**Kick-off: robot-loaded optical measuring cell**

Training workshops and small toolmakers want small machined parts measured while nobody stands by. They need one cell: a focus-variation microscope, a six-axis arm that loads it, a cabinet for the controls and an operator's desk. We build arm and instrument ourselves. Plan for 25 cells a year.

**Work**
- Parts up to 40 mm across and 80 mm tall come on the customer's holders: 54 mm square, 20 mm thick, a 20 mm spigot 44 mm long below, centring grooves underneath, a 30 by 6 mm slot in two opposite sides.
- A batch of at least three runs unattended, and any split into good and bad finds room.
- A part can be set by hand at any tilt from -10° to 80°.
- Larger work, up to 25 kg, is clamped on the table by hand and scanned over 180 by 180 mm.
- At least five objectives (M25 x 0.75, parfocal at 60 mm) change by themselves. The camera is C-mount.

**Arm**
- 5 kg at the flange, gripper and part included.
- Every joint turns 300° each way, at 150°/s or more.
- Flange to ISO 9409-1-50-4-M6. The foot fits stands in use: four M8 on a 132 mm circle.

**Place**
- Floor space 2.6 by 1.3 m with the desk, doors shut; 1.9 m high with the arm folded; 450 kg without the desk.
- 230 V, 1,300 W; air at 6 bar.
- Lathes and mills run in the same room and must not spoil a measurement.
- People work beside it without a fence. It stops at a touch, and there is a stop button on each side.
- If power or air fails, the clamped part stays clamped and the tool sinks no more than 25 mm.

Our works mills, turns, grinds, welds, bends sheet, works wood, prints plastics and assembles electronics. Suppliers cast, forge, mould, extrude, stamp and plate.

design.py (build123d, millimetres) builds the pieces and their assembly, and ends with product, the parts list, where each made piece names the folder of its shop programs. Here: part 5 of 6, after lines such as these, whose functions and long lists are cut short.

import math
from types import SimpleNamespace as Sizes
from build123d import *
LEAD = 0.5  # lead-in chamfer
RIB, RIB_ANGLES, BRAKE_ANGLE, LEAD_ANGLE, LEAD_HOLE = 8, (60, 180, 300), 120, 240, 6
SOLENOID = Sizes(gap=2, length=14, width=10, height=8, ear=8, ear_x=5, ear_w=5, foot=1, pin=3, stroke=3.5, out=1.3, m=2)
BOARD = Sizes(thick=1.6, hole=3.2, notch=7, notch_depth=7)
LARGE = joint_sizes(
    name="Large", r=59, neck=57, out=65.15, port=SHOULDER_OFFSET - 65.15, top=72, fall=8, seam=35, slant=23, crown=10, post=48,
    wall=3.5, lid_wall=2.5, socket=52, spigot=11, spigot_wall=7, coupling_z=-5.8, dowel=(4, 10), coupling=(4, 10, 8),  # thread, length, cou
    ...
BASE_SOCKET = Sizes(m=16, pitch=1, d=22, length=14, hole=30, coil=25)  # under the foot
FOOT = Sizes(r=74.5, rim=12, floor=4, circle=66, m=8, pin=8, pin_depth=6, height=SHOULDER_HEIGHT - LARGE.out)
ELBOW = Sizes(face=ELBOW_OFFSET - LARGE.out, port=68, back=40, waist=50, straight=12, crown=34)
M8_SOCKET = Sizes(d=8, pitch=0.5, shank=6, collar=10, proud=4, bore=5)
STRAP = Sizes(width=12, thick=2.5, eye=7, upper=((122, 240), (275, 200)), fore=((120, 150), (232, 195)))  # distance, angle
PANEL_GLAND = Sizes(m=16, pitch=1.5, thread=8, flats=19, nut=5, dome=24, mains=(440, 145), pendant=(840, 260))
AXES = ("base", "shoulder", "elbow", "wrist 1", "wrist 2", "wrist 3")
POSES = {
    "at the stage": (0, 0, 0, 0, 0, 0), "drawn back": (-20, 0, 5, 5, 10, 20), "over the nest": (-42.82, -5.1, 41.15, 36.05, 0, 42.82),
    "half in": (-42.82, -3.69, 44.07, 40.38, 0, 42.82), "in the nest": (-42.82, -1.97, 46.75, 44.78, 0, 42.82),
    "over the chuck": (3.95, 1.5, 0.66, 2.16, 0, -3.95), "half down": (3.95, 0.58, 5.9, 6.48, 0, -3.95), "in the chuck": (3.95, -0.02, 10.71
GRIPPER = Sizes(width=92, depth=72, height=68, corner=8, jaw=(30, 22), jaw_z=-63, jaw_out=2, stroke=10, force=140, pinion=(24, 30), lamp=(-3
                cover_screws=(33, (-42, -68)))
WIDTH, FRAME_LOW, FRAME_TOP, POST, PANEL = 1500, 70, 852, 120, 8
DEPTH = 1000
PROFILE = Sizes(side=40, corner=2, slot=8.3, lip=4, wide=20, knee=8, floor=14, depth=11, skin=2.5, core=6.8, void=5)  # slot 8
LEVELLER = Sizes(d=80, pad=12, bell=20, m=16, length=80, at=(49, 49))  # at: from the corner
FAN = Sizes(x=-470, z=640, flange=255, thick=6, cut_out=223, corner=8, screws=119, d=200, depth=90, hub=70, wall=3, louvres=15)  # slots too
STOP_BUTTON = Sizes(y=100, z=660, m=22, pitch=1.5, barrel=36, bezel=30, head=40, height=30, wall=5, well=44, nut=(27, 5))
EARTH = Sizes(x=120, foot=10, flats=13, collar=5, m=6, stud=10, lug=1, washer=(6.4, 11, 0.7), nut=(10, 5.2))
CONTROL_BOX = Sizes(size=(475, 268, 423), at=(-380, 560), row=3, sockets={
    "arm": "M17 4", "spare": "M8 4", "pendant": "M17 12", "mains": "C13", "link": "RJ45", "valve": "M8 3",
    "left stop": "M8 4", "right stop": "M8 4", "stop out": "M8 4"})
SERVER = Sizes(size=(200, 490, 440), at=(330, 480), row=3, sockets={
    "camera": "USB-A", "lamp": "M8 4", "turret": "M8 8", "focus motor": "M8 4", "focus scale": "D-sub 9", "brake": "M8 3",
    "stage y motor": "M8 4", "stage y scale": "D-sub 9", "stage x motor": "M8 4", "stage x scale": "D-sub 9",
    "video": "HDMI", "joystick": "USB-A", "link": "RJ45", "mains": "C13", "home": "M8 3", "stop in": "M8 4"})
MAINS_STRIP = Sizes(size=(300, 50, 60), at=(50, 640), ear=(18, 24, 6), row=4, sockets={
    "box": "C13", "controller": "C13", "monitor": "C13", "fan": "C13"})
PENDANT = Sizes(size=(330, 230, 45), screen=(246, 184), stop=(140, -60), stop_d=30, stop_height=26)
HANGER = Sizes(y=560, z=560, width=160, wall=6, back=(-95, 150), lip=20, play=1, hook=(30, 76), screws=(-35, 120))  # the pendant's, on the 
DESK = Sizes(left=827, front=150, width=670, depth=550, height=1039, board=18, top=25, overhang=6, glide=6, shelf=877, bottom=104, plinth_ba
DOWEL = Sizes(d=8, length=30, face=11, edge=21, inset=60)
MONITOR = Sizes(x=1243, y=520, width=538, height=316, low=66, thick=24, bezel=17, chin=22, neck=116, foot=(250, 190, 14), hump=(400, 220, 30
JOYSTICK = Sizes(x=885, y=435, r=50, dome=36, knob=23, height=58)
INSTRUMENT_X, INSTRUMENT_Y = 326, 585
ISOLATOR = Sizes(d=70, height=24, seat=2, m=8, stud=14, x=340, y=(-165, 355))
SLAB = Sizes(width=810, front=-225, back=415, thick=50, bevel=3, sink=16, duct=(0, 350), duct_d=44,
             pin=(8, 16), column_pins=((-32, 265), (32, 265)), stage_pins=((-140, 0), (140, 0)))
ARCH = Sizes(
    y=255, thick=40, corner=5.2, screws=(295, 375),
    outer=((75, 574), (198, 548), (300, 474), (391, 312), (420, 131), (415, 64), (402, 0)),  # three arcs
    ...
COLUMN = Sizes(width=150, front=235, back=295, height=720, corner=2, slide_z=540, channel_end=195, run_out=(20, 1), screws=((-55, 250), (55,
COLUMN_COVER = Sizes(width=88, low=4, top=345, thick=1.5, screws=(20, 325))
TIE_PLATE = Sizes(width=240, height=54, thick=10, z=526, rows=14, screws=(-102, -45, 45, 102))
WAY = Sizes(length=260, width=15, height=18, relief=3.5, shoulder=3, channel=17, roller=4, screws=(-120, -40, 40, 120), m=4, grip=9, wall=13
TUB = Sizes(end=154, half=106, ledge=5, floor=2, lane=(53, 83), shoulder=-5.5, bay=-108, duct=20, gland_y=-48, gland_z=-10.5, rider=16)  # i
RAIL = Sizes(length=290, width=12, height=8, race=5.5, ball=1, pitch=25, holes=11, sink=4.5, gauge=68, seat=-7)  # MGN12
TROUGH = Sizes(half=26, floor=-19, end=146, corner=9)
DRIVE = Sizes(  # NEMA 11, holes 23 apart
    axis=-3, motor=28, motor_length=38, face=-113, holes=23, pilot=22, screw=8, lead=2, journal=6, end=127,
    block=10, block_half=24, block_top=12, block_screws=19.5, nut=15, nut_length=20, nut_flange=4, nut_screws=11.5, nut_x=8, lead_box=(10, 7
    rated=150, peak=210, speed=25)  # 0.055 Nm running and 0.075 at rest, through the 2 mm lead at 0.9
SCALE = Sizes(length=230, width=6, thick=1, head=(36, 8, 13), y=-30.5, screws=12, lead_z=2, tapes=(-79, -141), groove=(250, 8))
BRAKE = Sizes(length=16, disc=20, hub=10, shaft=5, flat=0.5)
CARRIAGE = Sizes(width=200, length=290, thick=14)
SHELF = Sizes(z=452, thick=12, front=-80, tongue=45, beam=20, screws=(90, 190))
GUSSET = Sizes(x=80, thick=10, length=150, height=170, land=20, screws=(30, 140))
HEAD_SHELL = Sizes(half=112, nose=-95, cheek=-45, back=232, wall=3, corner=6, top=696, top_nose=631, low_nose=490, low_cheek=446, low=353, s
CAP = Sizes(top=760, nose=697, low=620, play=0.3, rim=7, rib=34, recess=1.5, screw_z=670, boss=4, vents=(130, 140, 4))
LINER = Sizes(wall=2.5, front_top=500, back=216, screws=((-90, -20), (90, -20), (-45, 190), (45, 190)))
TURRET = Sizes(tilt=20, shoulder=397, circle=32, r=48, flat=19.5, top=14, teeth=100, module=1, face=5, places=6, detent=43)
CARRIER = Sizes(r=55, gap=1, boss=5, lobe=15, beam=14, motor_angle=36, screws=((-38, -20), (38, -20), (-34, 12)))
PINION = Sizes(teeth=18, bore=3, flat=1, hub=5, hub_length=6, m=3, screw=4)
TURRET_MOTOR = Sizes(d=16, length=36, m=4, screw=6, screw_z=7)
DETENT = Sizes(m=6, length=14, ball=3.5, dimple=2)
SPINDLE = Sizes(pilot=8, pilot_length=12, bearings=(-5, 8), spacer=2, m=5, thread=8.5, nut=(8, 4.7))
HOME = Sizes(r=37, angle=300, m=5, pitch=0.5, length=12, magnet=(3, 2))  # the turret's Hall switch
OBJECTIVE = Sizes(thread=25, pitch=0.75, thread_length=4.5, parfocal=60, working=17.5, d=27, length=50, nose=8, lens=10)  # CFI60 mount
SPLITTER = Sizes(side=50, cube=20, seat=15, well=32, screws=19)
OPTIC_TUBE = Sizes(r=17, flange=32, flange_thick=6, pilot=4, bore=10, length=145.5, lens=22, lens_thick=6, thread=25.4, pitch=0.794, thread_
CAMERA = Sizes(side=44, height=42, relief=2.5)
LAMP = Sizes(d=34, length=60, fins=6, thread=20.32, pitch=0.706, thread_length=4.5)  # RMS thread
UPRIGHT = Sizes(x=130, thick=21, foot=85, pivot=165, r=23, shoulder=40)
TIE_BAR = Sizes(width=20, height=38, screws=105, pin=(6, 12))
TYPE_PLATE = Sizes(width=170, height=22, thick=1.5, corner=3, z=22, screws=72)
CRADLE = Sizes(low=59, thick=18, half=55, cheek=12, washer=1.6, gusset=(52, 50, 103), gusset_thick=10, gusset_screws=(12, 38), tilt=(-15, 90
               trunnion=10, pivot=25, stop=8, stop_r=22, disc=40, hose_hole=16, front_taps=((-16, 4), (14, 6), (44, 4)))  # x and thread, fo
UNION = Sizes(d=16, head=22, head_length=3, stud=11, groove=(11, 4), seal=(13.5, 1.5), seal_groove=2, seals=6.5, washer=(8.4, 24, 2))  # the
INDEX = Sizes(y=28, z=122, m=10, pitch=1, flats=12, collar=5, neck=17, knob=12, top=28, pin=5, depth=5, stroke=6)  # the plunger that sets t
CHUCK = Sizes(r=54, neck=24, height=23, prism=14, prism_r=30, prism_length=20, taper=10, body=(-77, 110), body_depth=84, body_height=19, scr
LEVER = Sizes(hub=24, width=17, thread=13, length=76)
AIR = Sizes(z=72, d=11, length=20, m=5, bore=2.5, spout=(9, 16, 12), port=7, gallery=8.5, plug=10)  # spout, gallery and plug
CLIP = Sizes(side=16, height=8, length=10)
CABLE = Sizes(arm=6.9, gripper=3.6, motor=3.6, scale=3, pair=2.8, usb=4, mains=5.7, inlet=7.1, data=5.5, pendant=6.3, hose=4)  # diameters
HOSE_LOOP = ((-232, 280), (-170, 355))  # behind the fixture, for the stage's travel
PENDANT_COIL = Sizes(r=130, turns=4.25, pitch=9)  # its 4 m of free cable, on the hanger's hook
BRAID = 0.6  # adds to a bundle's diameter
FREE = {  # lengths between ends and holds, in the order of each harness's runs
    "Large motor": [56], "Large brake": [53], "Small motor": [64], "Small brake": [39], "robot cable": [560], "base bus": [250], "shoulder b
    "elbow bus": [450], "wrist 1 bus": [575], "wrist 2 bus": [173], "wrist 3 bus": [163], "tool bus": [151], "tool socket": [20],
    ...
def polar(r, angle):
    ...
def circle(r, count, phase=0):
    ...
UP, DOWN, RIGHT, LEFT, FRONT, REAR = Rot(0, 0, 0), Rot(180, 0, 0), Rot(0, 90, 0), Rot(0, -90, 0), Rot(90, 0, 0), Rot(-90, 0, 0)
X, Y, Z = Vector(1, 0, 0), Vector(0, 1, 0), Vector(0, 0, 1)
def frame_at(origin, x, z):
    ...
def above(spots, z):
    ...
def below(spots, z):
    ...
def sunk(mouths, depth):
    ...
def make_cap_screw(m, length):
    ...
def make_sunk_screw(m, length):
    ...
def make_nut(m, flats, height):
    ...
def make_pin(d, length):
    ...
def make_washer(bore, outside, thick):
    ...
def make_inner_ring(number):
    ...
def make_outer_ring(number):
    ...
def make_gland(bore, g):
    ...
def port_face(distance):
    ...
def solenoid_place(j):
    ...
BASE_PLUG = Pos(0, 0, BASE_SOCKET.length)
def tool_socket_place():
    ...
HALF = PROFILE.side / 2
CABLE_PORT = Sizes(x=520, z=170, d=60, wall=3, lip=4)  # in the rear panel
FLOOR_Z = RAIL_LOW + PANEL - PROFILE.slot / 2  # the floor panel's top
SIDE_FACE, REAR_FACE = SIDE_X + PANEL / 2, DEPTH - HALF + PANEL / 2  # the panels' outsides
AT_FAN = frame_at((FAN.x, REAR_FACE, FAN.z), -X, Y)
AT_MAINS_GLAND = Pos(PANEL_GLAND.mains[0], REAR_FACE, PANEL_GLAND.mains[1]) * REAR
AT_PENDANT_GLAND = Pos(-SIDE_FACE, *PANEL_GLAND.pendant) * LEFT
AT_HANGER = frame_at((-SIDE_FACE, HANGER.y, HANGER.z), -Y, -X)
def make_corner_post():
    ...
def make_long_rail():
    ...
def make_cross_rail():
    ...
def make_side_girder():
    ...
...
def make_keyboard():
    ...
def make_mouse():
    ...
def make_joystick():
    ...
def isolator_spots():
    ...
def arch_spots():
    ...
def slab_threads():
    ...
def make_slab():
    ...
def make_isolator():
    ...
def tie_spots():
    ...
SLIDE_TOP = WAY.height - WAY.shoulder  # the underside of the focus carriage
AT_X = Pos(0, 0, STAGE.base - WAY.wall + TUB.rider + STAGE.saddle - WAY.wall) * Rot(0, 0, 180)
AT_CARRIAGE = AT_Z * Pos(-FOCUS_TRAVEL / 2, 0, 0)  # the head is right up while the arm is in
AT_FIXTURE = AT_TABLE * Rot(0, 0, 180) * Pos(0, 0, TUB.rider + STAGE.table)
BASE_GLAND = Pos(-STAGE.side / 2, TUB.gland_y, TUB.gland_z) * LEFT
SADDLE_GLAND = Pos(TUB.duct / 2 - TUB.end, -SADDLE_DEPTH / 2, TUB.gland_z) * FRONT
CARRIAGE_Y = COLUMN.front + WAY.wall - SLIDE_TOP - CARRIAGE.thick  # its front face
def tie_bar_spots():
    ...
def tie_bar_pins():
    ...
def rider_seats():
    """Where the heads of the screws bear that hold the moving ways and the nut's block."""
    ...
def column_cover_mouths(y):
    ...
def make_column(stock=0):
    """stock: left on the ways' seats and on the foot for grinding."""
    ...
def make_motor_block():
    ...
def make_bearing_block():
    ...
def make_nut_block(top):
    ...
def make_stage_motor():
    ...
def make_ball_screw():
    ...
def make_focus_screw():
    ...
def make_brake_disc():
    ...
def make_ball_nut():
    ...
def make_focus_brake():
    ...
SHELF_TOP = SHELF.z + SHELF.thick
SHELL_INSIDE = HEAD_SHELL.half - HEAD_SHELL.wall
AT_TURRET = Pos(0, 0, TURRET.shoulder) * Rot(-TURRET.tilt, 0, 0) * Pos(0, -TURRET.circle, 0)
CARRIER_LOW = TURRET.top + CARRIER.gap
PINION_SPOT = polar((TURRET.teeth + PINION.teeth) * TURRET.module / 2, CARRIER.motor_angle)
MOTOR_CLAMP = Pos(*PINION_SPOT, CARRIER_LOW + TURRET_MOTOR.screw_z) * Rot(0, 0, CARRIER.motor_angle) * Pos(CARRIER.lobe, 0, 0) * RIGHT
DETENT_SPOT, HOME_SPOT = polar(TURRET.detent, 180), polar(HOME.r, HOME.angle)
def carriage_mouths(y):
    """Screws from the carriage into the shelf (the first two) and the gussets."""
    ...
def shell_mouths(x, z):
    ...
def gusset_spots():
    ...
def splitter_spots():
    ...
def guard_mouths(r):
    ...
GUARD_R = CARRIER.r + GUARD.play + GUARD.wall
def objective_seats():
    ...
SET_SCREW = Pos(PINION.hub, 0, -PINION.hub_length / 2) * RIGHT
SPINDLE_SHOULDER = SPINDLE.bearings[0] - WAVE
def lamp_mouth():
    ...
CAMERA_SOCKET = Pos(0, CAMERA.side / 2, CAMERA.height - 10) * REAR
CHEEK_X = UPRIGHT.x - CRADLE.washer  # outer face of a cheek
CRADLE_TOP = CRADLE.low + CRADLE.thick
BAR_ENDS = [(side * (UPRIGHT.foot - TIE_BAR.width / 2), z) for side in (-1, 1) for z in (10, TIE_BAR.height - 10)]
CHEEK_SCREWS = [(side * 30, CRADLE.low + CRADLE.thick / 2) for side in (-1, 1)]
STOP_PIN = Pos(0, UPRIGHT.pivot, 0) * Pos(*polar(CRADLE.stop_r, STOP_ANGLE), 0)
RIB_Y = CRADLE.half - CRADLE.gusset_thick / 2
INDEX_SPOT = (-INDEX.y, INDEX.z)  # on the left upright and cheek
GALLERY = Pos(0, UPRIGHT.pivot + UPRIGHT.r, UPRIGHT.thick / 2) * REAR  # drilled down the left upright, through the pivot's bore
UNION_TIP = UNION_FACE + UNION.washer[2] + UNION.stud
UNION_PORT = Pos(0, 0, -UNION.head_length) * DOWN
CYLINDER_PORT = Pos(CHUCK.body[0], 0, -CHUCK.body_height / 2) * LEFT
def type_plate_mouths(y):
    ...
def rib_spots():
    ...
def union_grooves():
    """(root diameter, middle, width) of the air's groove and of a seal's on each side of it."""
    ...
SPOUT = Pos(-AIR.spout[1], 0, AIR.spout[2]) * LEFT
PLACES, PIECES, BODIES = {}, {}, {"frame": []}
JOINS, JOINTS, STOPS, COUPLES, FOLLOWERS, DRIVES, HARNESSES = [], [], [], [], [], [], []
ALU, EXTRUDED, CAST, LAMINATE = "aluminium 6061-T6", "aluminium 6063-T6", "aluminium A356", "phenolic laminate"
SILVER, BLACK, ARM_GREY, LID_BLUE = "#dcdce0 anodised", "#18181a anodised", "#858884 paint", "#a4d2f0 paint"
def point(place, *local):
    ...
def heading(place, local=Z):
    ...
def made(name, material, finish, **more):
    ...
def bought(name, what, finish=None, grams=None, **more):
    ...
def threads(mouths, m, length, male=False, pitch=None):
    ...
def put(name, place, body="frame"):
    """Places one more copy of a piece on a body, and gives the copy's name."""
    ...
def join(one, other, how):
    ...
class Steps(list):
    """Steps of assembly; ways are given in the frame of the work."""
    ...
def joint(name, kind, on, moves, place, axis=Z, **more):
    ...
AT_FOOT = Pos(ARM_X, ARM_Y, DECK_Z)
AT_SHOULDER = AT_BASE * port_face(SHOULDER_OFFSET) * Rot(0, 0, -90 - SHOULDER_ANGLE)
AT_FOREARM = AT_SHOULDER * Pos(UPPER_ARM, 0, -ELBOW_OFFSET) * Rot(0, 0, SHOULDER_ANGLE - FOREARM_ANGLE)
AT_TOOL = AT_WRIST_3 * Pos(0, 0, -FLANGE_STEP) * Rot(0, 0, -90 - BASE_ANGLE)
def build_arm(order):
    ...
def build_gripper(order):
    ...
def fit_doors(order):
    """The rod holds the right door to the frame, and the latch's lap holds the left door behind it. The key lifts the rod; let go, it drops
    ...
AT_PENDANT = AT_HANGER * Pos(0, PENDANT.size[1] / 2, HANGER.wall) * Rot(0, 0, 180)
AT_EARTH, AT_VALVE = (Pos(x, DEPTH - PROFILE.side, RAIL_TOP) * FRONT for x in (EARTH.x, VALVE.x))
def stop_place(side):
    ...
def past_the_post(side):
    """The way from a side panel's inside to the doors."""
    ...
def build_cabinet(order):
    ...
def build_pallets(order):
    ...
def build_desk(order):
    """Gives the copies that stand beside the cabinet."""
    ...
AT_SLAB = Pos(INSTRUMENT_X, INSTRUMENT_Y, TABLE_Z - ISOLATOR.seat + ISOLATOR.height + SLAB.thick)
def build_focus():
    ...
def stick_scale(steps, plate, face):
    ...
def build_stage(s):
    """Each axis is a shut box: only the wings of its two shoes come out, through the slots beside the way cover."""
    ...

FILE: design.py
def build_turret():
    t, nut = TURRET, SPINDLE_SHOULDER - SPINDLE.spacer
    s, wheel = Steps(AT_SLAB * AT_TURRET, "head"), Steps(AT_SLAB * AT_TURRET, "turret")
    carrier = s.fit(made("Turret carrier", ALU, BLACK))
    mesh = CARRIER.motor_angle * (1 + t.teeth / PINION.teeth) + 180 + 180 / PINION.teeth
    unit, at = "geared stepper motor 16 mm, 24 V 0.2 A, with index sensor", Pos(*PINION_SPOT, t.top - t.face) * Rot(0, 0, mesh)
    motor, shaft = s.bring([s.place(bought("Turret motor", unit, "steel", 32), Pos(*PINION_SPOT, CARRIER_LOW)),
                            s.place(bought("Turret motor shaft", unit, "steel", material="steel"), at, "pinion")], -Z)
    pinion = s.fit(made("Turret pinion", "brass C360", "brass"), at, -Z, body="pinion")
    s.set_screws(PINION.m, PINION.screw, [at * SET_SCREW], "pinion")
    s.set_screws(TURRET_MOTOR.m, TURRET_MOTOR.screw, sunk([MOTOR_CLAMP], CARRIER.lobe - TURRET_MOTOR.d / 2 - TURRET_MOTOR.screw))
    unit, ball_z = "light spring ball plunger M6, 4.5 N, with thread-locking adhesive", t.top + math.sqrt(DETENT.ball ** 2 - DETENT.dimple ** 2) / 2
    plunger, ball = s.bring([
        s.place(bought("Detent", unit, "steel", material="steel", threads=threads([DOWN], DETENT.m, DETENT.length, male=True)), Pos(*DETENT_SPOT, CARRIER_LOW)),
        s.place(bought("Detent ball", unit, "steel", material="steel"), Pos(*DETENT_SPOT, ball_z), "detent ball")], -Z)
    disc = wheel.fit(made("Turret", "aluminium 7075-T6", "#2c2c30 anodised"))
    for z, way in zip(SPINDLE.bearings, (-Z, Z)):
        join(wheel.bearing("626", Pos(0, 0, z), way, "head", "turret")[1], disc, "glue")
    # The magnet stands under the switch once a turn, with the 10x lens in the beam.
    join(wheel.fit(bought("Home magnet", "MAGNET {}x{}".format(*HOME.magnet)), Pos(*HOME_SPOT, t.top - HOME.magnet[1]), Z), disc, "glue")
    switch = bought("Home switch", "Hall switch M5 x 0.5, 5 V, with lead", "steel", 2, threads=threads([DOWN], HOME.m, HOME.length, True, HOME.pitch))
    for copy in (plunger, s.fit(switch, Pos(*HOME_SPOT, CARRIER_LOW), -Z)):
        join(copy, carrier, "glue")
    stud = threads(below([(0, 0)], SPINDLE_SHOULDER - SPINDLE.thread), SPINDLE.m, SPINDLE.thread - 1.5, male=True)
    join(s.fit(made("Turret spindle", "stainless steel 303", "steel", threads=stud), way=-Z), carrier, "press")
    s.group("turret wheel", wheel, -Z)
    s.fit(bought("Turret spring", "crest-to-crest wave spring 6.2 x 10, four turns of strip 0.24, free height 2.5, 40 N: the bearings' preload", "steel", material="spring steel"), Pos(0, 0, SPINDLE_SHOULDER), -Z)
    s.fit(made("Turret spacer", "stainless steel 303", "steel"), way=-Z)
    s.fit(bought("Turret nut", f"ISO4032 M{SPINDLE.m}"), Pos(0, 0, nut) * DOWN, -Z)
    s.fit(made("Turret guard", "PA12", "#18181a paint"), way=-Z)
    s.cap_screws(3, 8, guard_mouths(GUARD_R))
    joint("turret", "hinge", "head", "turret", s.frame)
    joint("pinion", "hinge", "head", "pinion", s.frame * at)
    joint("detent", "slide", "head", "detent ball", s.frame * Pos(*DETENT_SPOT, ball_z), range=[0, 1])
    COUPLES.append({"follows": "pinion", "drive": "turret", "ratio": -t.teeth / PINION.teeth, "between": [pinion, disc]})
    FOLLOWERS.append({"joint": "detent", "between": [ball, disc], "toward": -1})
    DRIVES.append({"joint": "turret", "by": [motor, shaft], "rated": 0.5, "peak": 1, "speed": 60})
    return s


def on_side(side, x):
    """Where a plate of the fixture lies whose upper face looks out to that side."""
    return frame_at((side * x, 0, 0), Y * side, X * side)


def on_pivot(side, x):
    return frame_at((side * x, 0, UPRIGHT.pivot), -Z, X * side)


def elbow_fitting(name, finish):
    return bought(name, "push-in elbow fitting M5 for 4 mm hose, with sealing ring", finish, 4, threads=threads([UP], AIR.m, 5, male=True))

def build_cradle():
    c, s = CRADLE, Steps(AT_SLAB * AT_FIXTURE, "cradle")
    inside, turned = CHEEK_X - c.cheek, Rot(0, 0, 180)
    union, left = on_pivot(-1, inside), Steps(s.frame, "cradle")
    cheek = left.fit(made("Index cheek", ALU, SILVER), on_side(-1, inside))
    stud = threads([Pos(0, 0, UNION_TIP)], 8, UNION.stud + LEAD, male=True)
    join(left.fit(made("Air trunnion", "stainless steel 303", "steel", threads=stud), union, X), cheek, "press")
    for _, z, _ in union_grooves()[1:]:
        left.append({"put": [left.place(bought("Air seal", "ORING {}x{}".format(*UNION.seal)), union * Pos(0, 0, z))], "in_place": "opened"})
    left.drive_in(elbow_fitting("Cradle fitting", "nickel"), [union * UNION_PORT * turned], 20)
    s.fit(made("Cradle plate", ALU, SILVER))
    s.group("left cheek", left, -X)
    s.fit(made("Cradle cheek", ALU, SILVER), on_side(1, inside), X)
    for side in (-1, 1):
        s.cap_screws(5, 16, [on_side(side, CHEEK_X - 6) * seat for seat in above(CHEEK_SCREWS, 0)])
        s.fit(made("Cradle rib", ALU, "#c8ccda anodised"), frame_at((side * inside, RIB_Y - side * c.gusset_thick / 2, CRADLE_TOP), -X * side, Y * side), Z, 150)
    s.cap_screws(4, 20, below(rib_spots(), c.low + 6))
    s.fit(bought("Chuck", "zero-point chuck for 54 mm holders, spring-loaded", "blackened steel", 1200), Pos(0, 0, CRADLE_TOP), Z, 150)
    release = Steps(s.frame * Pos(0, 0, c.low), "cradle")
    taps = threads(above(circle(CHUCK.screws, 4, 45), 0), 5, 12) + threads([CYLINDER_PORT], AIR.m, AIR.port)
    release.fit(bought("Chuck cylinder", "release unit of the zero-point chuck, 6 bar", BLACK, 600, threads=taps))
    release.drive_in("Cradle fitting", [CYLINDER_PORT * turned], 20)
    s.group("release unit", release, -Z)
    s.cap_screws(5, 45, above(circle(CHUCK.screws, 4, 45), CRADLE_TOP + CHUCK.height - 6))
    s.fit(bought("Friction washer", "friction lining washer 16.5 x 40 x 1.6", "dark grey plastic", 3), on_pivot(-1, CHEEK_X), -X)
    return s


def build_fixture():
    u, c, pale = UPRIGHT, CRADLE, "#eeeef0 anodised"
    s, outside = Steps(AT_SLAB * AT_FIXTURE, "table"), on_side(-1, u.x + u.thick)
    s.fit_all(made("Tie bar", ALU, "#3e4054 anodised"), above(tie_bar_pins(), 0))
    s.fit(made("Type plate", "aluminium 5052-H32", "#4a4d60 anodised"), Pos(0, -u.foot, TYPE_PLATE.z) * FRONT, -Y)
    s.cap_screws(4, 8, type_plate_mouths(-u.foot - TYPE_PLATE.thick))
    right = s.fit(made("Right upright", ALU, pale), on_side(1, u.x), X)
    s.cap_screws(5, 25, [on_side(1, u.x + u.thick - 6) * seat for seat in above(BAR_ENDS, 0)])
    swing = Steps(s.frame, "table")
    left = swing.fit(made("Left upright", ALU, pale), on_side(-1, u.x))
    join(swing.set_screws(AIR.plug, AIR.plug, sunk([on_side(-1, u.x) * GALLERY], LEAD))[0], left, "glue")  # with thread sealant
    swing.group("cradle", build_cradle(), X, 60)
    s.group("left upright", swing, Z, 200)
    s.cap_screws(5, 25, sunk([outside * seat for seat in above(BAR_ENDS, 0)], 6))
    journal = bought("Pivot screw", "shoulder screw 10 x 25, M8", "blackened steel", material="steel", threads=threads([Pos(0, 0, -c.pivot)], 8, c.cheek, male=True))
    s.drive_in(journal, [on_pivot(1, CHEEK_X + c.pivot)], 50, "cradle")
    stop = s.fit(bought("Pin 8x24", "ISO2338 8x24"), on_side(1, CHEEK_X - c.cheek) * STOP_PIN, X, 40, "cradle")
    join(stop, "Cradle cheek-1", "press")
    STOPS.extend({"joint": "tilt", "at": end, "between": [stop, right]} for end in c.tilt)
    # 45 N on the lever press the lining with 1400 N: it holds 7 Nm, and the cradle's weight asks 3.4.
    s.fit(bought("Lever washer", "large washer ISO 7093 M8", "steel", material="steel"), on_pivot(-1, u.x + u.thick), -X, 30, "cradle")
    lever = bought("Clamp lever", "adjustable clamping lever, M8 female", "#303034 paint", 75, threads=threads([DOWN], 8, LEVER.thread))
    s.drive_in(lever, [on_pivot(-1, u.x + u.thick + UNION.washer[2])], 30, "cradle")
    unit, place = "spring-loaded indexing plunger M10 x 1, pin 5", outside * Pos(*INDEX_SPOT, 0)
    s.bring([s.place(bought("Index plunger", unit, "blackened steel", 18, threads=threads([UP], INDEX.m, u.thick, True, INDEX.pitch)), place),
             s.place(bought("Index pin", unit, "#303034 paint", 9), place, "index pin")], -X, 40)
    s.drive_in(elbow_fitting("Air fitting", "#2a7fe0 plastic"), [outside * Pos(0, AIR.z, 0)], 20)
    joint("index", "slide", "table", "index pin", s.frame * place, range=[0, INDEX.stroke])
    # The cradle swings up at the front, under the head's open arch, once the plunger is pulled and the arm has drawn back.
    joint("tilt", "hinge", "table", "cradle", s.frame * Pos(0, 0, u.pivot), -X, range=list(c.tilt), holds_by=["Friction washer-1", left],
          after={"index": INDEX.stroke, "base": POSES["drawn back"][0]})
    return s


def build_instrument(order):
    s, glass = Steps(AT_SLAB), dict(finish="clear", material="glass")
    stone = "granite surface plate 810 x 640 x 50, lapped to grade 0, with steel inserts and bushes"
    slab = s.fit(bought("Slab", stone, "#18181a paint", 75000, material="granite", threads=threads(slab_threads(), 8, 18)))
    s.dowels(*SLAB.pin, above([*SLAB.column_pins, *SLAB.stage_pins], 0), SLAB.pin[1] / 2, slab)
    isolator = bought("Isolator", "rubber vibration isolator 70 x 24, M8 stud", "black rubber", 130, threads=threads([DOWN], ISOLATOR.m, ISOLATOR.stud, male=True))
    for copy in s.fit_all(isolator, above(isolator_spots(), -SLAB.thick), -Z):
        join(copy, "Table top-1", "rests")

    z = build_focus()
    s.group("column", z.steps, Z)
    s.fit(made("Column cover", "aluminium 5052-H32", BLACK), Pos(0, COLUMN.front, 0) * FRONT, -Y)
    s.cap_screws(3, 6, column_cover_mouths(COLUMN.front - COLUMN_COVER.thick))
    for side in (-1, 1):
        s.fit(made("Arch", ALU, "#cdd0de paint"), frame_at((0, ARCH.y + ARCH.thick * (side > 0), 0), X * side, -Y * side), Y, 200)
    s.cap_screws(8, 50, below([*COLUMN.screws, *arch_spots()], SLAB.sink - SLAB.thick))
    tie = Pos(0, COLUMN.back, TIE_PLATE.z) * REAR
    s.fit(made("Tie plate", ALU, "#cdd0de anodised"), tie, Y)
    s.cap_screws(8, 22, [tie * seat for seat in above(tie_spots(), TIE_PLATE.thick)])

    x, y = build_stage(s)
    s.group("fixture", build_fixture(), Z)
    s.cap_screws(5, 40, [AT_FIXTURE * seat for seat in above(tie_bar_spots(), TIE_BAR.height - 8)], "table")

    carriage, h = Steps(AT_SLAB * AT_CARRIAGE, "head"), Steps(AT_SLAB, "head")
    stick_scale(carriage, carriage.fit(made("Focus carriage", ALU, BLACK)), Pos(0, 0, SLIDE_TOP))
    h += carriage
    h.fit(made("Optics shelf", ALU, BLACK), way=-Y)
    h.fit_all(made("Gusset", ALU, "aluminium"), [frame_at((side * GUSSET.x + GUSSET.thick / 2, CARRIAGE_Y, SHELF_TOP), -Y, -X) for side in (-1, 1)], Z, 250)
    h.cap_screws(5, 16, carriage_mouths(CARRIAGE_Y + CARRIAGE.thick - 6) + below(gusset_spots(), SHELF.z + 6))
    s.group("head frame", h, -Y)
    h = Steps(AT_SLAB, "head")
    h.cap_screws(WAY.m, 16, [AT_CARRIAGE * seat for seat in rider_seats()])
    h.fit(made("Head liner", "PA12", "#18181a paint"), way=-Y, travel=350)
    h.cap_screws(4, 10, below(LINER.screws, SHELF.z - LINER.wall))
    h.group("turret", build_turret(), Vector(heading(AT_TURRET, -Z)), 30)
    h.cap_screws(5, 20, above(CARRIER.screws, SHELF_TOP))
    mount, rms = (threads([UP], unit.thread, unit.thread_length, True, unit.pitch) for unit in (OBJECTIVE, LAMP))
    working, *others = [AT_TURRET * seat for seat in objective_seats()]
    h.drive_in(bought("Objective 10x", "microscope objective 10x, M25 x 0.75, parfocal at 60", "chrome", 110, threads=mount), [working], 15, "turret")
    h.drive_in(bought("Objective", "microscope objective, M25 x 0.75, parfocal at 60, one each of 2.5x, 5x, 20x, 50x, 100x", "chrome", 110, threads=mount), others, 15, "turret")
    block = h.fit(made("Splitter block", ALU, BLACK), Pos(0, 0, SHELF_TOP), Z)
    join(h.fit(bought("Beam splitter", "beam splitter cube 20 mm", **glass), Pos(0, 0, SHELF_TOP + SPLITTER.seat), Z), block, "glue")
    h.drive_in(bought("Lamp", "coaxial LED lamp 24 V 5 W with collimator and heat sink", BLACK, 110, threads=rms), [Pos(0, 0, SHELF_TOP) * lamp_mouth()], 20)
    t, optics = OPTIC_TUBE, Steps(AT_SLAB * Pos(0, 0, SHELF_TOP + SPLITTER.side), "head")
    tube = optics.fit(made("Optical tube", ALU, BLACK))
    join(optics.fit(bought("Tube lens", "achromatic tube lens 22 mm, f 160", **glass), way=-Z), tube, "glue")
    h.group("optical tube", optics, Z)
    h.cap_screws(4, 65, above(splitter_spots(), SHELF_TOP + SPLITTER.side + t.flange_thick))
    h.fit(bought("Camera", "colour camera, C-mount, USB 3", "dark grey paint", 120, threads=threads(sunk([DOWN], CAMERA.relief), t.thread, 8, pitch=t.pitch)),
          Pos(0, 0, SHELF_TOP + SPLITTER.side + t.length), Z)
    s += h
    order.group("instrument", s, Z)
    return x, y, z


def close_head(order):
    h, cap = Steps(AT_SLAB, "head"), Steps(AT_SLAB, "head")
    h.fit(made("Head shell", "PA12", "#dddce4 paint"), way=-Y, travel=350)
    h.cap_screws(4, 10, shell_mouths(HEAD_SHELL.half, SHELF.z + SHELF.thick / 2))
    lid = cap.fit(made("Head cap", "PA12", "#3aa8ea paint"))
    for insert in cap.drive_in(bought("Insert", "INSERT M4x6"), shell_mouths(SHELL_INSIDE, CAP.screw_z), 10):
        join(insert, lid, "press")
    h.group("head cap", cap, Z, 150)
    h.cap_screws(4, 10, shell_mouths(HEAD_SHELL.half, CAP.screw_z))
    order += h


# ---------------------------------------------------------------- wiring
def lead(copy, place, **more):
    """A unit's own wires, which leave it along z of the place."""
    return plug(copy, place, "lead", **more)


def plug(copy, place, by, **more):
    return {"on": copy, "by": by, "at": point(place), "out": heading(place), "row": heading(place, X), **more}


def case_plug(copy, case, name):
    return plug(copy, Pos(*case.at, FLOOR_Z) * socket_place(case, name), case.sockets[name], keyed="coded and labelled")


def box_plug(name):
    return case_plug("Control box-1", CONTROL_BOX, name)


def server_plug(name):
    return case_plug("Instrument controller-1", SERVER, name)


def held(copy, place, along=Z):
    return {"by": copy, "at": point(place), "along": heading(place, along)}


def taped(copy, place):
    return held("tape", place, X) | {"on": copy}


def clip(order, host, place, cables, body="frame", way_out=()):
    """Sticks a clip for these cables on the host; they run along x of the place."""
    d = round(sum(sorted(cables)[-2:]) + BRAID * (len(cables) > 1), 1)
    name = bought(f"Cable clip {d:g} mm", f"self-adhesive cable clamp, closed to {d:g} mm", "black plastic", material="PA6")
    join(copy := put(name, place, body), host, "glue")
    order.append({"put": [copy], "path": [[20 * v for v in heading(place)], *way_out]})
    return held(copy, place * Pos(0, 0, CLIP.height), X)


def harness(name, ends, runs, holds=None, like=None, **more):
    """Each stretch of a run takes its free length from the table, in turn."""
    lengths, laid = iter(FREE[like or name]), []
    for run in runs:
        run = run if isinstance(run, dict) else {"via": run}
        via = [word for stop in run["via"][:-1] for word in ([stop, next(lengths)] if isinstance(stop, str) else [stop])]
        laid.append(run | {"via": [*via, run["via"][-1]]})
    HARNESSES.append({"name": name, "ends": ends, "holds": holds or {}, "runs": laid, **more})


def cable(kind, d, one, other, cores=None, amps=0.1, pins=(None, None)):
    """pins: of the cores at each end, where they are not counted from 1."""
    listed = {"cores": [[net, *(str(end[k] if end else k + 1) for end in pins), colour, amps]
                        for k, (net, colour) in enumerate(zip(cores, CORE_COLOURS))]} if cores else {"amps": amps}
    return {"kind": kind, "d": d, "from": one, "to": other, **listed}


def hose():
    return {"kind": "clear PU hose", "d": CABLE.hose, "from": "a", "to": "b"}


CORE_COLOURS = ("brown", "blue", "white", "black", "grey", "pink", "violet", "orange")
M8_PIN = Sizes(plus=1, zero=3, signal=4)  # of a three-pole M8 plug, IEC 61076-2-104
TO_THE_DOORS = [[0, -DEPTH, 0]]
BUS_NETS = (("+48V", "red"), ("GND", "black"), ("BUS_A", "white"), ("BUS_B", "violet"))


def bus_wires(gauge, amps, fused=False):
    return [["WRIST>" * (fused and not k) + net, f"a.{k + 1}", f"b.{k + 1}", f"AWG{gauge if k < 2 else max(gauge, 22)} silicone {colour}", amps if k < 2 else 0.06] for k, (net, colour) in enumerate(BUS_NETS)]


def through_hub(m, ref="J1"):
    """From a joint's board down its wire tube."""
    return {"board": m.board, "ref": ref, "fitted_in_place": True}, [point(m.frame, 0, 0, z) for z in (m.j.board_z - 4, m.j.recess - 2)]


def through_port(m, coupled):
    """From a joint's board out through its side port; plugged once that step is done."""
    j = m.j
    return {"board": m.board, "ref": "J2", "after": coupled}, [point(m.frame, j.pot + 5, 0, j.back), point(m.frame, j.port - 5, 0, 0)]


def wire_arm(base, shoulder, elbow, wrist_1, wrist_2, wrist_3):
    for m in (base, shoulder, elbow, wrist_1, wrist_2, wrist_3):
        j, large = m.j, m.j is LARGE
        at = lambda angle, r, z: point(m.frame, *polar(r, angle), z)
        notch, turned = j.board - BOARD.notch_depth / 2, m.frame * Rot(0, 0, LEAD_ANGLE)
        way = [at(LEAD_ANGLE, j.lead_r, j.back + 2), at(LEAD_ANGLE, notch, j.board_z)] + [at(LEAD_ANGLE - 10, notch - 4, j.board_z + 16)] * (not large)
        harness(f"{m.name} motor", {"a": lead(m.stator, turned * Pos(j.lead_r, 0, j.stator_top) * Rot(0, 0, 90), pitch=1.8 if large else 1.4), "b": {"board": m.board, "ref": "J3", "fitted_in_place": True}},
                [["a", *way, "b"]], like=f"{j.name} motor", after=m.last,
                wires=[[net, f"a.{k + 1}", f"b.{k + 1}", f"AWG{18 if large else 22} PTFE {colour}", j.amps] for k, (net, colour) in enumerate(zip("UVW", ("red", "white", "black")))])
        back = m.frame * solenoid_place(j) * Pos(SOLENOID.length - 3, 0, SOLENOID.height) * Rot(0, 0, 90)
        way = [at(BRAKE_ANGLE, notch - 1, j.board_z), at(BRAKE_ANGLE + 4, notch - 5, j.board_z + 14)]
        harness(f"{m.name} brake", {"a": lead(m.coil, back, pitch=1.2), "b": {"board": m.board, "ref": "J4"}}, [["a", *way, "b"]], like=f"{j.name} brake", after=m.last,
                wires=[["+12V", "a.1", "b.1", "AWG28 PTFE red", 0.17], ["BRAKE", "a.2", "b.2", "AWG28 PTFE blue", 0.17]])

    board, tube = through_hub(base)
    inlet = AT_FOOT * DOWN * BASE_PLUG
    coil = [point(AT_FOOT, *spot, 10 + k) for k, spot in enumerate(circle(BASE_SOCKET.coil, 4)[:3])]
    harness("base bus", {"a": lead("Base socket-1", AT_FOOT * Pos(0, 0, FOOT.floor) * Rot(0, 0, 90), pitch=2.5), "b": board},
            [["a", *coil, *tube[::-1], "b"]], after="@base joint", wires=bus_wires(18, 6))
    harness("robot cable", {"a": box_plug("arm"), "b": plug("Base socket-1", inlet, "M17 4")}, [["a", point(AT_FOOT, -100, 170, -310), point(AT_FOOT, -20, 40, -230), "b"]],
            cables=[{"kind": "4x0.75 screened cable", "d": CABLE.arm, "from": "a", "to": "b",
                     "cores": [[net, str(k + 1), str(k + 1), colour, 6 if k < 2 else 0.06] for k, (net, colour) in enumerate(BUS_NETS)]}])
    # Each joint gets its lead through the wire tube on the bench. The finished plug at the lead's free end goes through each
    # open link as that is put on, and in at the next joint's port: a joint comes off with one plug pulled.
    tool = {"board": "Tool board-1", "ref": "J1"}, []
    for name, laid, (one, out), between, (other, back), gauge, amps in (
            ("shoulder bus", shoulder.last, through_port(base, "@shoulder joint"), [], through_hub(shoulder), 18, 5),
            ("elbow bus", "@upper arm tube", through_port(shoulder, "@upper arm tube"), [], through_port(elbow, "@elbow joint"), 18, 4),
            ("wrist 1 bus", elbow.last, through_hub(elbow, "J5"), [point(AT_FOREARM, ELBOW.port / 2, 0, 0)], through_port(wrist_1, "@wrist 1 joint"), 22, 2.5),
            ("wrist 2 bus", wrist_1.last, through_hub(wrist_1), [], through_port(wrist_2, "@wrist 2 joint"), 24, 1.8),
            ("wrist 3 bus", wrist_2.last, through_hub(wrist_2), [], through_port(wrist_3, "@wrist 3 joint"), 24, 1.1),
            ("tool bus", wrist_3.last, through_hub(wrist_3), [], tool, 24, 0.4)):
        keyed = {"keyed": "each reaches only its own socket"}
        harness(name, {"a": one | keyed, "b": other | keyed}, [{"via": ["a", *out, *between, *back[::-1], "b"], "cover": "twisted"}], after=laid, wires=bus_wires(gauge, amps, one["ref"] == "J5"))
    nets = ("IN_1", "IN_2", "IN_3", "IN_4", "+24V", "OUT_1", "OUT_2", "GND")
    harness("tool socket", {"a": lead("Tool socket-1", AT_TOOL * tool_socket_place() * Pos(0, 0, -M8_SOCKET.shank) * Rot(180, 0, 90), pitch=0.8),
                            "b": {"board": "Tool board-1", "ref": "J2", "fitted_in_place": True}},
            [["a", "b"]], after="Tool socket-1", wires=[[net, f"a.{k + 1}", f"b.{k + 1}", f"AWG28 PTFE {CORE_COLOURS[k]}", 0.6] for k, net in enumerate(nets)])


def fit_straps(order):
    for name, frame, spots in (("Upper arm", AT_SHOULDER, STRAP.upper), ("Forearm", AT_FOREARM, STRAP.fore)):
        for distance, angle in spots:
            place = frame * port_face(distance) * Rot(0, 0, angle)
            strap = put(bought(f"{name} strap", "hook-and-loop cable strap 12 mm, with guide eye", "black plastic", material="PA6"), place, name.lower())
            order.append({"put": [strap], "in_place": "wound"})
            join(strap, f"{name} tube-1", "tie")  # wrapped round and closed on itself


def wire_gripper():
    # A lead through the straps and over the wrist tears in whole turns, so the gripper is fed through the arm and its tool socket
    socket = AT_TOOL * tool_socket_place() * Pos(0, 0, M8_SOCKET.proud)
    ends = {"flange": plug("Tool socket-1", socket, "M8 8", exit=heading(socket, -Y)),
            "gripper": plug("Gripper-1", AT_TOOL * Pos(GRIPPER.socket) * LEFT, "M8 4", exit=list(Z), row=list(Y))}
    cores = [["+24V", "5", "1", "brown", 0.5], ["OUT_1", "6", "2", "white", 0.01], ["GND", "8", "3", "blue", 0.5], ["OUT_2", "7", "4", "black", 0.01]]  # OUT_1 opens, OUT_2 closes
    harness("gripper lead", ends, [["flange", "gripper"]], cables=[{"kind": "4x0.14 cable", "d": CABLE.gripper, "from": "flange", "to": "gripper", "cores": cores}])


def slide_leads(slide, way, taped_at=SCALE.tapes[:1]):
    """Ends and cables of a slide's motor and read head, and the tapes that keep the head's cable on the bed. way: how the lead leaves the motor's box."""
    d, (_, depth, length) = DRIVE, DRIVE.lead_box
    box = Pos(d.face - d.motor_length + length / 2, -(d.motor + depth) / 2, d.axis) * way * Pos(0, 0, (depth if way is FRONT else length) / 2)
    ends = {"motor": lead(slide.motor, slide.frame * box), "scale": lead(slide.head, slide.frame * Pos(-SCALE.head[0] / 2, SCALE.y, slide.floor + SCALE.lead_z) * LEFT),
            "driver": server_plug(f"{slide.name} motor"), "counter": server_plug(f"{slide.name} scale")}
    tapes = {f"tape {k + 1}": taped(slide.bed, slide.frame * Pos(x, SCALE.y, slide.floor + CABLE.scale / 2)) | {"after": slide.head} for k, x in enumerate(taped_at)}
    return ends, tapes, [cable("4x0.14 robot cable", CABLE.motor, "motor", "driver", ("A+", "A-", "B+", "B-"), 0.7),
                         cable("6x0.08 screened robot cable", CABLE.scale, "scale", "counter", ("+5V", "0V", "SIN", "COS", "REF", "LIMIT"))]


def wire_instrument(order, x, y, z):
    at = lambda *spot: point(AT_SLAB, *spot)
    duct = lambda dx, dy: [at(SLAB.duct[0] + dx, SLAB.duct[1] + dy, depth) for depth in (-15, -SLAB.thick - ISOLATOR.height - 2 * PANEL)]
    on_slab = lambda *spot, along: AT_SLAB * frame_at((*spot, 0), along, Z)
    on_column = lambda dx, height: AT_SLAB * frame_at((dx, COLUMN.back, height), -Z, Y)
    on_panel = lambda dx: frame_at((INSTRUMENT_X + dx, DEPTH - HALF - PANEL / 2, 590), -Z, -Y)
    pair = (CABLE.motor, CABLE.scale)

    ends, tapes, cables = slide_leads(x, FRONT)
    threaded = lambda ends: ends | {end: ends[end] | {"fitted_in_place": True} for end in ("driver", "counter")}
    lane, gland_z = SADDLE_GLAND.position.X, (AT_X * SADDLE_GLAND).position.Z
    holds = {"saddle": held("Stage gland-2", x.frame * SADDLE_GLAND * Pos(0, 0, PANEL_GLAND.dome / 2)),
             "slab": clip(order, "Slab-1", on_slab(180, 220, along=-Y), pair), "side": clip(order, "Slab-1", on_slab(95, 260, along=Y), pair),
             "panel": clip(order, "Rear panel-1", on_panel(60), pair, way_out=TO_THE_DOORS)}
    holds["duct"] = taped(x.bed, x.frame * frame_at((lane, -RAIL.gauge, TROUGH.floor + CABLE.motor), -Y, Z)) | {"after": x.head}
    runs = [["motor", "duct"], ["scale", *tapes, point(x.frame, TUB.bay, SCALE.y, TUB.floor + SCALE.lead_z), "duct", "saddle"],
            {"via": ["saddle", at(-lane, 275, gland_z), at(162, 305, 35), at(180, 275, CLIP.height), "slab", at(135, 178, CLIP.height), "side", at(70, 350, 10), *duct(9, 8), "panel"], "cover": "braid"},
            ["panel", "driver"], ["panel", "counter"]]
    harness("stage x", threaded(ends), runs, holds | tapes, cables=cables, after=holds["panel"]["by"])

    ends, tapes, cables = slide_leads(y, RIGHT)
    holds = {"slab": clip(order, "Slab-1", on_slab(-95, 260, along=Y), pair), "panel": clip(order, "Rear panel-1", on_panel(-60), pair, way_out=TO_THE_DOORS)}
    holds |= {"bay": {"at": point(y.frame * BASE_GLAND, 0, 0, -14), "along": heading(y.frame * BASE_GLAND)},
              "base": held("Stage gland-1", y.frame * BASE_GLAND * Pos(0, 0, PANEL_GLAND.dome / 2))}
    runs = [["motor", point(y.frame, TUB.bay - 10, SCALE.y, TUB.gland_z), "bay"], ["scale", *tapes, point(y.frame, TUB.bay, SCALE.y - 7, TUB.floor + SCALE.lead_z), "bay", "base"],
            {"via": ["base", "slab", at(-70, 350, 10), *duct(-9, 8), "panel"], "cover": "braid"}, ["panel", "driver"], ["panel", "counter"]]
    harness("stage y", threaded(ends), runs, holds | tapes, cables=cables, after=holds["panel"]["by"])

    ends, tapes, cables = slide_leads(z, LEFT, SCALE.tapes)
    bundle = (*pair, CABLE.pair)
    ends |= {"brake": lead("Focus brake-1", z.frame * Pos(DRIVE.face - DRIVE.motor_length - BRAKE.length, -7, DRIVE.axis) * LEFT), "output": server_plug("brake")}
    holds = {"top": clip(order, z.bed, on_column(-20, 670), bundle), "low": clip(order, z.bed, on_column(-12, 160), bundle), "panel": clip(order, "Rear panel-1", on_panel(-20), bundle, way_out=TO_THE_DOORS)}
    runs = [[*start, at(dx, 275, COLUMN.height + rise), "top"] for start, dx, rise in ((["motor"], -18, 25), (["scale", *tapes], -28, 25), (["brake"], -10, 32))]
    runs += [{"via": ["top", at(-16, COLUMN.back + 20, TIE_PLATE.z), "low", *duct(-8, -9), "panel"], "cover": "braid"}, *[["panel", end] for end in ("driver", "counter", "output")]]
    release = cable("2x0.14 cable", CABLE.pair, "brake", "output", ("+24V", "RELEASE"), 0.13, pins=(None, (M8_PIN.plus, M8_PIN.signal)))
    harness("focus", ends, runs, holds | tapes, cables=[*cables, release], after=holds["panel"]["by"])

    inline, hall = PLACES["Optical tube"][0] * Pos(*polar(OPTIC_TUBE.r + CLIP.height, HOME.angle), OPTIC_TUBE.length / 2), ("+5V", "0V", "HOME")
    ends = {"a": lead("Home switch-1", PLACES["Home switch"][0] * Pos(0, 0, HOME.length)),
            "b": plug("Optical tube-1", inline * DOWN, "JST SM 3", mates="head.home", fitted_in_place=True)}
    harness("home switch", ends, [["a", "b"]], after="Camera-1", cables=[cable("3x0.08 cable", CABLE.pair, "a", "b", hall)])

    bundle, lane = (CABLE.usb, CABLE.pair, CABLE.pair, CABLE.motor), (COLUMN.width + CARRIAGE.width) / 4
    top = AT_CARRIAGE.position.Z + CARRIAGE.length / 2
    ends = {"camera": plug("Camera-1", PLACES["Camera"][0] * CAMERA_SOCKET, "USB-C"), "lamp": lead("Lamp-1", PLACES["Lamp"][0] * Pos(0, 0, LAMP.length)),
            "turret": plug("Turret motor-1", PLACES["Turret motor"][0] * Pos(0, 0, TURRET_MOTOR.length), "JST GH 7"),
            "home": plug("Optical tube-1", inline, "JST SM 3", mates="home switch.b"),
            "usb": server_plug("camera"), "dimmer": server_plug("lamp"), "driver": server_plug("turret"), "input": server_plug("home")}
    holds = {"carriage": clip(order, "Focus carriage-1", AT_SLAB * frame_at((lane, CARRIAGE_Y + CARRIAGE.thick / 2, top), Y, Z), bundle, "head"),
             "top": clip(order, z.bed, on_column(30, 440), bundle), "low": clip(order, z.bed, on_column(12, 160), bundle), "panel": clip(order, "Rear panel-1", on_panel(20), bundle, way_out=TO_THE_DOORS)}
    holds["gusset"] = taped("Gusset-2", AT_SLAB * frame_at((GUSSET.x - GUSSET.thick / 2 - CABLE.motor, 160, SHELF_TOP + 90), Z, -X))
    runs = [["camera", "carriage"], ["lamp", "gusset"], ["turret", "gusset"], ["home", at(50, 20, SHELF_TOP + 190), "carriage"],
            ["gusset", at(75, 175, top - 15), "carriage"],
            {"via": ["carriage", at(70, 370, top - 30), at(40, 340, 520), "top", "low", *duct(8, -9), "panel"], "cover": "braid"}, *[["panel", end] for end in ("usb", "dimmer", "driver", "input")]]
    harness("head", ends, runs, holds, after=holds["panel"]["by"], cables=[
        cable("USB flex cable", CABLE.usb, "camera", "usb", amps=0.9), cable("2x0.14 robot cable", CABLE.pair, "lamp", "dimmer", ("LED+", "LED-"), 0.2),
        cable("7x0.08 robot cable", CABLE.motor, "turret", "driver", ("A+", "A-", "B+", "B-", "+5V", "0V", "INDEX"), 0.2),
        cable("3x0.08 robot cable", CABLE.pair, "home", "input", hall, pins=(None, (M8_PIN.plus, M8_PIN.zero, M8_PIN.signal)))])

    ends = {"a": plug("Air fitting-1", PLACES["Air fitting"][0] * SPOUT, "fitting"), "b": plug("Air valve-1", AT_VALVE * VALVE_OUT, "fitting")}
    height = AT_FIXTURE.position.Z + AIR.z
    holds = {"column": clip(order, z.bed, AT_SLAB * frame_at((CLIP.side - COLUMN.width / 2, COLUMN.back, height), X, Y), [CABLE.hose])}
    harness("chuck hose", ends, [["a", *[at(*spot, height) for spot in HOSE_LOOP], "column", at(-25, 340, height - 40), *duct(-17, 0), "b"]], holds, cables=[hose()])
    ends = {end: plug(f"Cradle fitting-{k + 1}", PLACES["Cradle fitting"][k] * SPOUT, "fitting") for k, end in enumerate("ab")}
    harness("cradle hose", ends, [["a", "b"]], after="@release unit", cables=[hose()])

def wire_cabinet(order):
    """Gives the one clip that is on the desk."""
    outlet = lambda name: case_plug("Mains strip-1", MAINS_STRIP, name)
    cord = lambda amps, one="a", other="b": cable("3x0.75 mains cable", CABLE.mains, one, other, amps=amps)
    port = lambda dx, dz: [[CABLE_PORT.x + dx, DEPTH + dy, CABLE_PORT.z + dz] for dy in (-2 * PROFILE.side, HALF)]
    inlet = plug("Mains strip-1", Pos(*MAINS_STRIP.at, FLOOR_Z) * Pos(MAINS_STRIP.size[0] / 2 - 15, MAINS_STRIP.size[1] / 2, 15) * REAR, "ferrule", pitch=6)
    harness("mains cord", {"a": inlet, "b": {"by": "open", "at": [PANEL_GLAND.mains[0] - 140, DEPTH + 110, 5], "out": list(X)}}, [["a", "grip", "b"]],
            {"grip": held("Mains gland-1", AT_MAINS_GLAND * Pos(0, 0, PANEL_GLAND.dome / 2))},
            cables=[{"kind": "3x1.5 mains cable", "d": CABLE.inlet, "from": "a", "to": "b", "cores": [["L", "1", "1", "brown", 6], ["N", "2", "2", "blue", 6], ["PE", "3", "3", "green-yellow", 0]]}])
    earth = lead("Mains strip-1", Pos(*MAINS_STRIP.at, FLOOR_Z + MAINS_STRIP.size[2]))
    lug = {"on": "Earth stud-1", "by": f"ring M{EARTH.m}", "at": point(AT_EARTH, 0, 0, EARTH.collar), "out": list(-Z), "row": heading(AT_EARTH)}
    harness("earth", {"a": earth, "b": lug}, [["a", "b"]], wires=[["PE", "a.1", "b.1", "2.5 mm2 green-yellow"]])
    channels = [cable("4x0.14 cable", CABLE.motor, "a", "b", ("STOP_1A", "STOP_1B", "STOP_2A", "STOP_2B"))]
    for k, (side, name) in enumerate(((-1, "left"), (1, "right"))):
        holds = {"panel": clip(order, f"{name.title()} panel-1", frame_at((side * (SIDE_FACE - PANEL), 700, 600), Y, -X * side), [CABLE.motor], way_out=past_the_post(side))}
        if side > 0:
            holds["rear"] = clip(order, "Rear panel-1", frame_at((0, REAR_FACE - PANEL, 470), -X, -Y), [CABLE.motor], way_out=TO_THE_DOORS)
        harness(f"{name} stop lead", {"a": plug(f"Stop button-{k + 1}", stop_place(side) * STOP_SOCKET, "M8 4"), "b": box_plug(f"{name} stop")}, [["a", *holds, "b"]], holds, cables=channels)
    harness("stop link", {"a": box_plug("stop out"), "b": server_plug("stop in")}, [["a", "b"]], cables=channels)
    harness("fan cord", {"a": outlet("fan"), "b": lead("Cabinet fan-1", AT_FAN * Pos(0, -FAN.d / 2 - FAN.wall, -FAN.depth / 2) * FRONT)}, [["a", "b"]], cables=[cord(0.2)])
    harness("valve lead", {"a": plug("Air valve-1", AT_VALVE * VALVE_COIL, "M8 3"), "b": box_plug("valve")}, [["a", "b"]],
            cables=[cable("2x0.14 cable", CABLE.pair, "a", "b", ("UNCLAMP", "0V"), 0.05, pins=2 * [(M8_PIN.signal, M8_PIN.zero)])])
    harness("air supply", {"a": plug("Air valve-1", AT_VALVE * VALVE_IN, "fitting"), "b": {"by": "open", "at": [CABLE_PORT.x - 100, DEPTH + 50, 5], "out": list(X)}},
            [["a", "panel", *port(-8, 14), "b"]],
            {"panel": clip(order, "Rear panel-1", frame_at((CABLE_PORT.x - 60, DEPTH - HALF - PANEL / 2, 400), -Z, -Y), [CABLE.hose], way_out=TO_THE_DOORS)}, cables=[hose()])
    harness("control box cord", {"a": outlet("box"), "b": box_plug("mains")}, [["a", "b"]], cables=[cord(2.5)])
    harness("controller cord", {"a": outlet("controller"), "b": server_plug("mains")}, [["a", "b"]], cables=[cord(3)])
    harness("link", {"a": box_plug("link"), "b": server_plug("link")}, [["a", "b"]], cables=[cable("Cat6", CABLE.data, "a", "b")])
    back = AT_PENDANT * Pos(-PENDANT.size[0] / 3, PENDANT.size[1] / 2, PENDANT.size[2] / 2) * REAR
    c, middle = PENDANT_COIL, HANGER.back[0] + HANGER.wall + CABLE.pendant - PENDANT_COIL.r
    coil = [point(AT_HANGER * Pos(0, middle, 0), *polar(c.r, 45 * k), 3 * HANGER.wall + c.pitch * k / 8) for k in range(round(8 * c.turns) + 1)]
    harness("pendant", {"a": lead("Teach pendant-1", back), "b": box_plug("pendant") | {"fitted_in_place": True}}, [["a", *coil, "grip", "b"]],
            {"grip": held("Pendant gland-1", AT_PENDANT_GLAND * Pos(0, 0, PANEL_GLAND.dome / 2))},
            cables=[cable("8x0.25 screened cable", CABLE.pendant, "a", "b", ("+12V", "0V", "STOP_1A", "STOP_1B", "STOP_2A", "STOP_2B", "DATA+", "DATA-"), 0.8)])

    m, behind = MONITOR, DESK.front + DESK.depth
    on_monitor = lambda dx: Pos(m.x + dx, m.y + m.thick + m.hump[2], DESK.height + m.low + m.height / 3) * REAR
    ends = {"power": plug("Monitor-1", on_monitor(-90), "C13"), "video": plug("Monitor-1", on_monitor(-130), "HDMI"),
            "joystick": lead("Joystick-1", Pos(JOYSTICK.x, JOYSTICK.y + JOYSTICK.r, DESK.height + 6) * REAR),
            "outlet": outlet("monitor"), "card": server_plug("video"), "usb": server_plug("joystick")}
    bundle = (CABLE.mains, CABLE.data, CABLE.usb)
    holds = {"desk": clip(order, "Desk back-1", frame_at((m.x - 200, behind, DESK.shelf), -Z, Y), bundle),
             "floor": clip(order, "Floor panel-1", frame_at((CABLE_PORT.x, DEPTH - 170, FLOOR_Z), -Y, Z), bundle, way_out=TO_THE_DOORS)}
    runs = [["power", "desk"], ["video", "desk"], ["joystick", [m.x - 240, behind + 10, DESK.height + 5], "desk"],
            {"via": ["desk", [WIDTH / 2, DEPTH + 70, 250], *port(10, -10)[::-1], "floor"], "cover": "spiral"},
            *[["floor", end] for end in ("outlet", "card", "usb")]]
    harness("desk", ends, runs, holds, cables=[cord(0.2, "outlet", "power"), cable("HDMI cable", CABLE.data, "card", "video"), cable("USB cable", CABLE.usb, "usb", "joystick")])
    return holds["desk"]["by"]


def move(pose, seconds, **others):
    return {"move": dict(zip(AXES, POSES[pose])) | others, "seconds": seconds}


def copies(name, piece):
    solid = piece.solid()
    return [place * solid for place in PLACES[name]]


if __name__ == "__main__":
    order = Steps()
    build_cabinet(order)
    desk = build_desk(order)
    wire_instrument(order, *build_instrument(order))
    close_head(order)
    build_pallets(order)
    wire_arm(*build_arm(order))
    build_gripper(order)
    fit_straps(order)
    wire_gripper()
    desk.append(wire_cabinet(order))
    fit_doors(order)
    assembly = Compound(children=[
        *copies("Long rail", make_long_rail()),  # Long rail
        *copies("Slot nut", make_slot_nut()),  # Slot nut
        *copies("Rear panel", make_rear_panel()),  # Rear panel
        *copies("Corner post", make_corner_post()),  # Corner post
        *copies("Cap screw M8x130", make_cap_screw(8, 130)),  # Cap screw M8x130
        *copies("Foot plate", make_foot_plate()),  # Foot plate
        *copies("Cap screw M8x30", make_cap_screw(8, 30)),  # Cap screw M8x30
        *copies("Cap screw M8x22", make_cap_screw(8, 22)),  # Cap screw M8x22
        *copies("Levelling foot", make_levelling_foot()),  # Levelling foot
        *copies("Lock nut", make_nut(LEVELLER.m, 1.5 * LEVELLER.m, LEVELLER.m / 2)),  # Lock nut
        *copies("Floor panel", make_floor_panel()),  # Floor panel
        *copies("Cross rail", make_cross_rail()),  # Cross rail
        *copies("Left panel", make_side_panel(-1)),  # Left panel
        *copies("Right panel", make_side_panel(1)),  # Right panel
        *copies("Hinge nut", make_hinge_nut()),  # Hinge nut
        *copies("Control box", make_case(CONTROL_BOX, feet=10)),  # Control box
        *copies("Instrument controller", make_case(SERVER, feet=10)),  # Instrument controller
        *copies("Mains strip", make_mains_strip()),  # Mains strip
        *copies("Teach pendant", make_teach_pendant()),  # Teach pendant
        *copies("Pendant hanger", make_pendant_hanger()),  # Pendant hanger
        *copies("Sunk screw M5x14", make_sunk_screw(5, 14)),  # Sunk screw M5x14
        *copies("Pendant gland", make_gland(CABLE.pendant, PANEL_GLAND)),  # Pendant gland
        *copies("Mains gland", make_gland(CABLE.inlet, PANEL_GLAND)),  # Mains gland
        *copies("Cabinet fan", make_cabinet_fan()),  # Cabinet fan
        *copies("Side girder", make_side_girder()),  # Side girder
        *copies("Long girder", make_long_girder()),  # Long girder
        *copies("Angle bracket", make_angle_bracket()),  # Angle bracket
        *copies("Cap screw M8x14", make_cap_screw(8, 14)),  # Cap screw M8x14
        *copies("Door catch", make_door_catch()),  # Door catch
        *copies("Cap screw M8x18", make_cap_screw(8, 18)),  # Cap screw M8x18
        *copies("Earth stud", make_earth_stud()),  # Earth stud
        *copies("Earth lock washer", make_washer(*EARTH.washer)),  # Earth lock washer
        *copies("Earth nut", make_nut(EARTH.m, *EARTH.nut)),  # Earth nut
        *copies("Air valve", make_air_valve()),  # Air valve
        *copies("Stop button", make_stop_button()),  # Stop button
        *copies("Stop button nut", make_nut(STOP_BUTTON.m, *STOP_BUTTON.nut)),  # Stop button nut
        *copies("Table top", make_table_top()),  # Table top
        *copies("Sunk screw M8x18", make_sunk_screw(8, 18)),  # Sunk screw M8x18
        *copies("Deck", make_deck()),  # Deck
        *copies("Sunk screw M8x28", make_sunk_screw(8, 28)),  # Sunk screw M8x28
        *copies("Grommet", make_grommet()),  # Grommet
        *copies("Desk side left", make_desk_side(-1)),  # Desk side left
        *copies("Dowel", make_pin(DOWEL.d, DOWEL.length)),  # Dowel
        *copies("Desk shelf", make_desk_shelf()),  # Desk shelf
        *copies("Desk back", make_desk_back()),  # Desk back
        *copies("Desk plinth", make_desk_plinth()),  # Desk plinth
        *copies("Desk side right", make_desk_side(1)),  # Desk side right
        *copies("Desk top", make_desk_top()),  # Desk top
        *copies("Glide", make_glide()),  # Glide
        *copies("Monitor", make_monitor()),  # Monitor
        *copies("Screen", make_screen()),  # Screen
        *copies("Keyboard", make_keyboard()),  # Keyboard
        *copies("Mouse", make_mouse()),  # Mouse
        *copies("Joystick", make_joystick()),  # Joystick
        *copies("Slab", make_slab()),  # Slab
        *copies("Isolator", make_isolator()),  # Isolator
        *copies("Column", make_column()),  # Column
        *copies("Stage motor", make_stage_motor()),  # Stage motor
        *copies("Ball screw", make_ball_screw()),  # Ball screw
        *copies("Motor block", make_motor_block()),  # Motor block
        *copies("Cap screw M2.5x10", make_cap_screw(2.5, 10)),  # Cap screw M2.5x10
        *copies("Ball nut", make_ball_nut()),  # Ball nut
        *copies("Nut block", make_nut_block(SLIDE_TOP)),  # Nut block
        *copies("Cap screw M3x10", make_cap_screw(3, 10)),  # Cap screw M3x10
        *copies("Bearing block", make_bearing_block()),  # Bearing block
        *copies("Bearing 626 inner ring", make_inner_ring("626")),  # Bearing 626 inner ring
        *copies("Bearing 626 outer ring", make_outer_ring("626")),  # Bearing 626 outer ring
        *copies("Focus brake", make_focus_brake()),  # Focus brake
        *copies("Brake disc", make_brake_disc()),  # Brake disc
        *copies("Focus screw", make_focus_screw()),  # Focus screw
        *copies("Cap screw M2.5x20", make_cap_screw(2.5, 20)),  # Cap screw M2.5x20
        *copies("Sunk screw M4x35", make_sunk_screw(4, 35)),  # Sunk screw M4x35
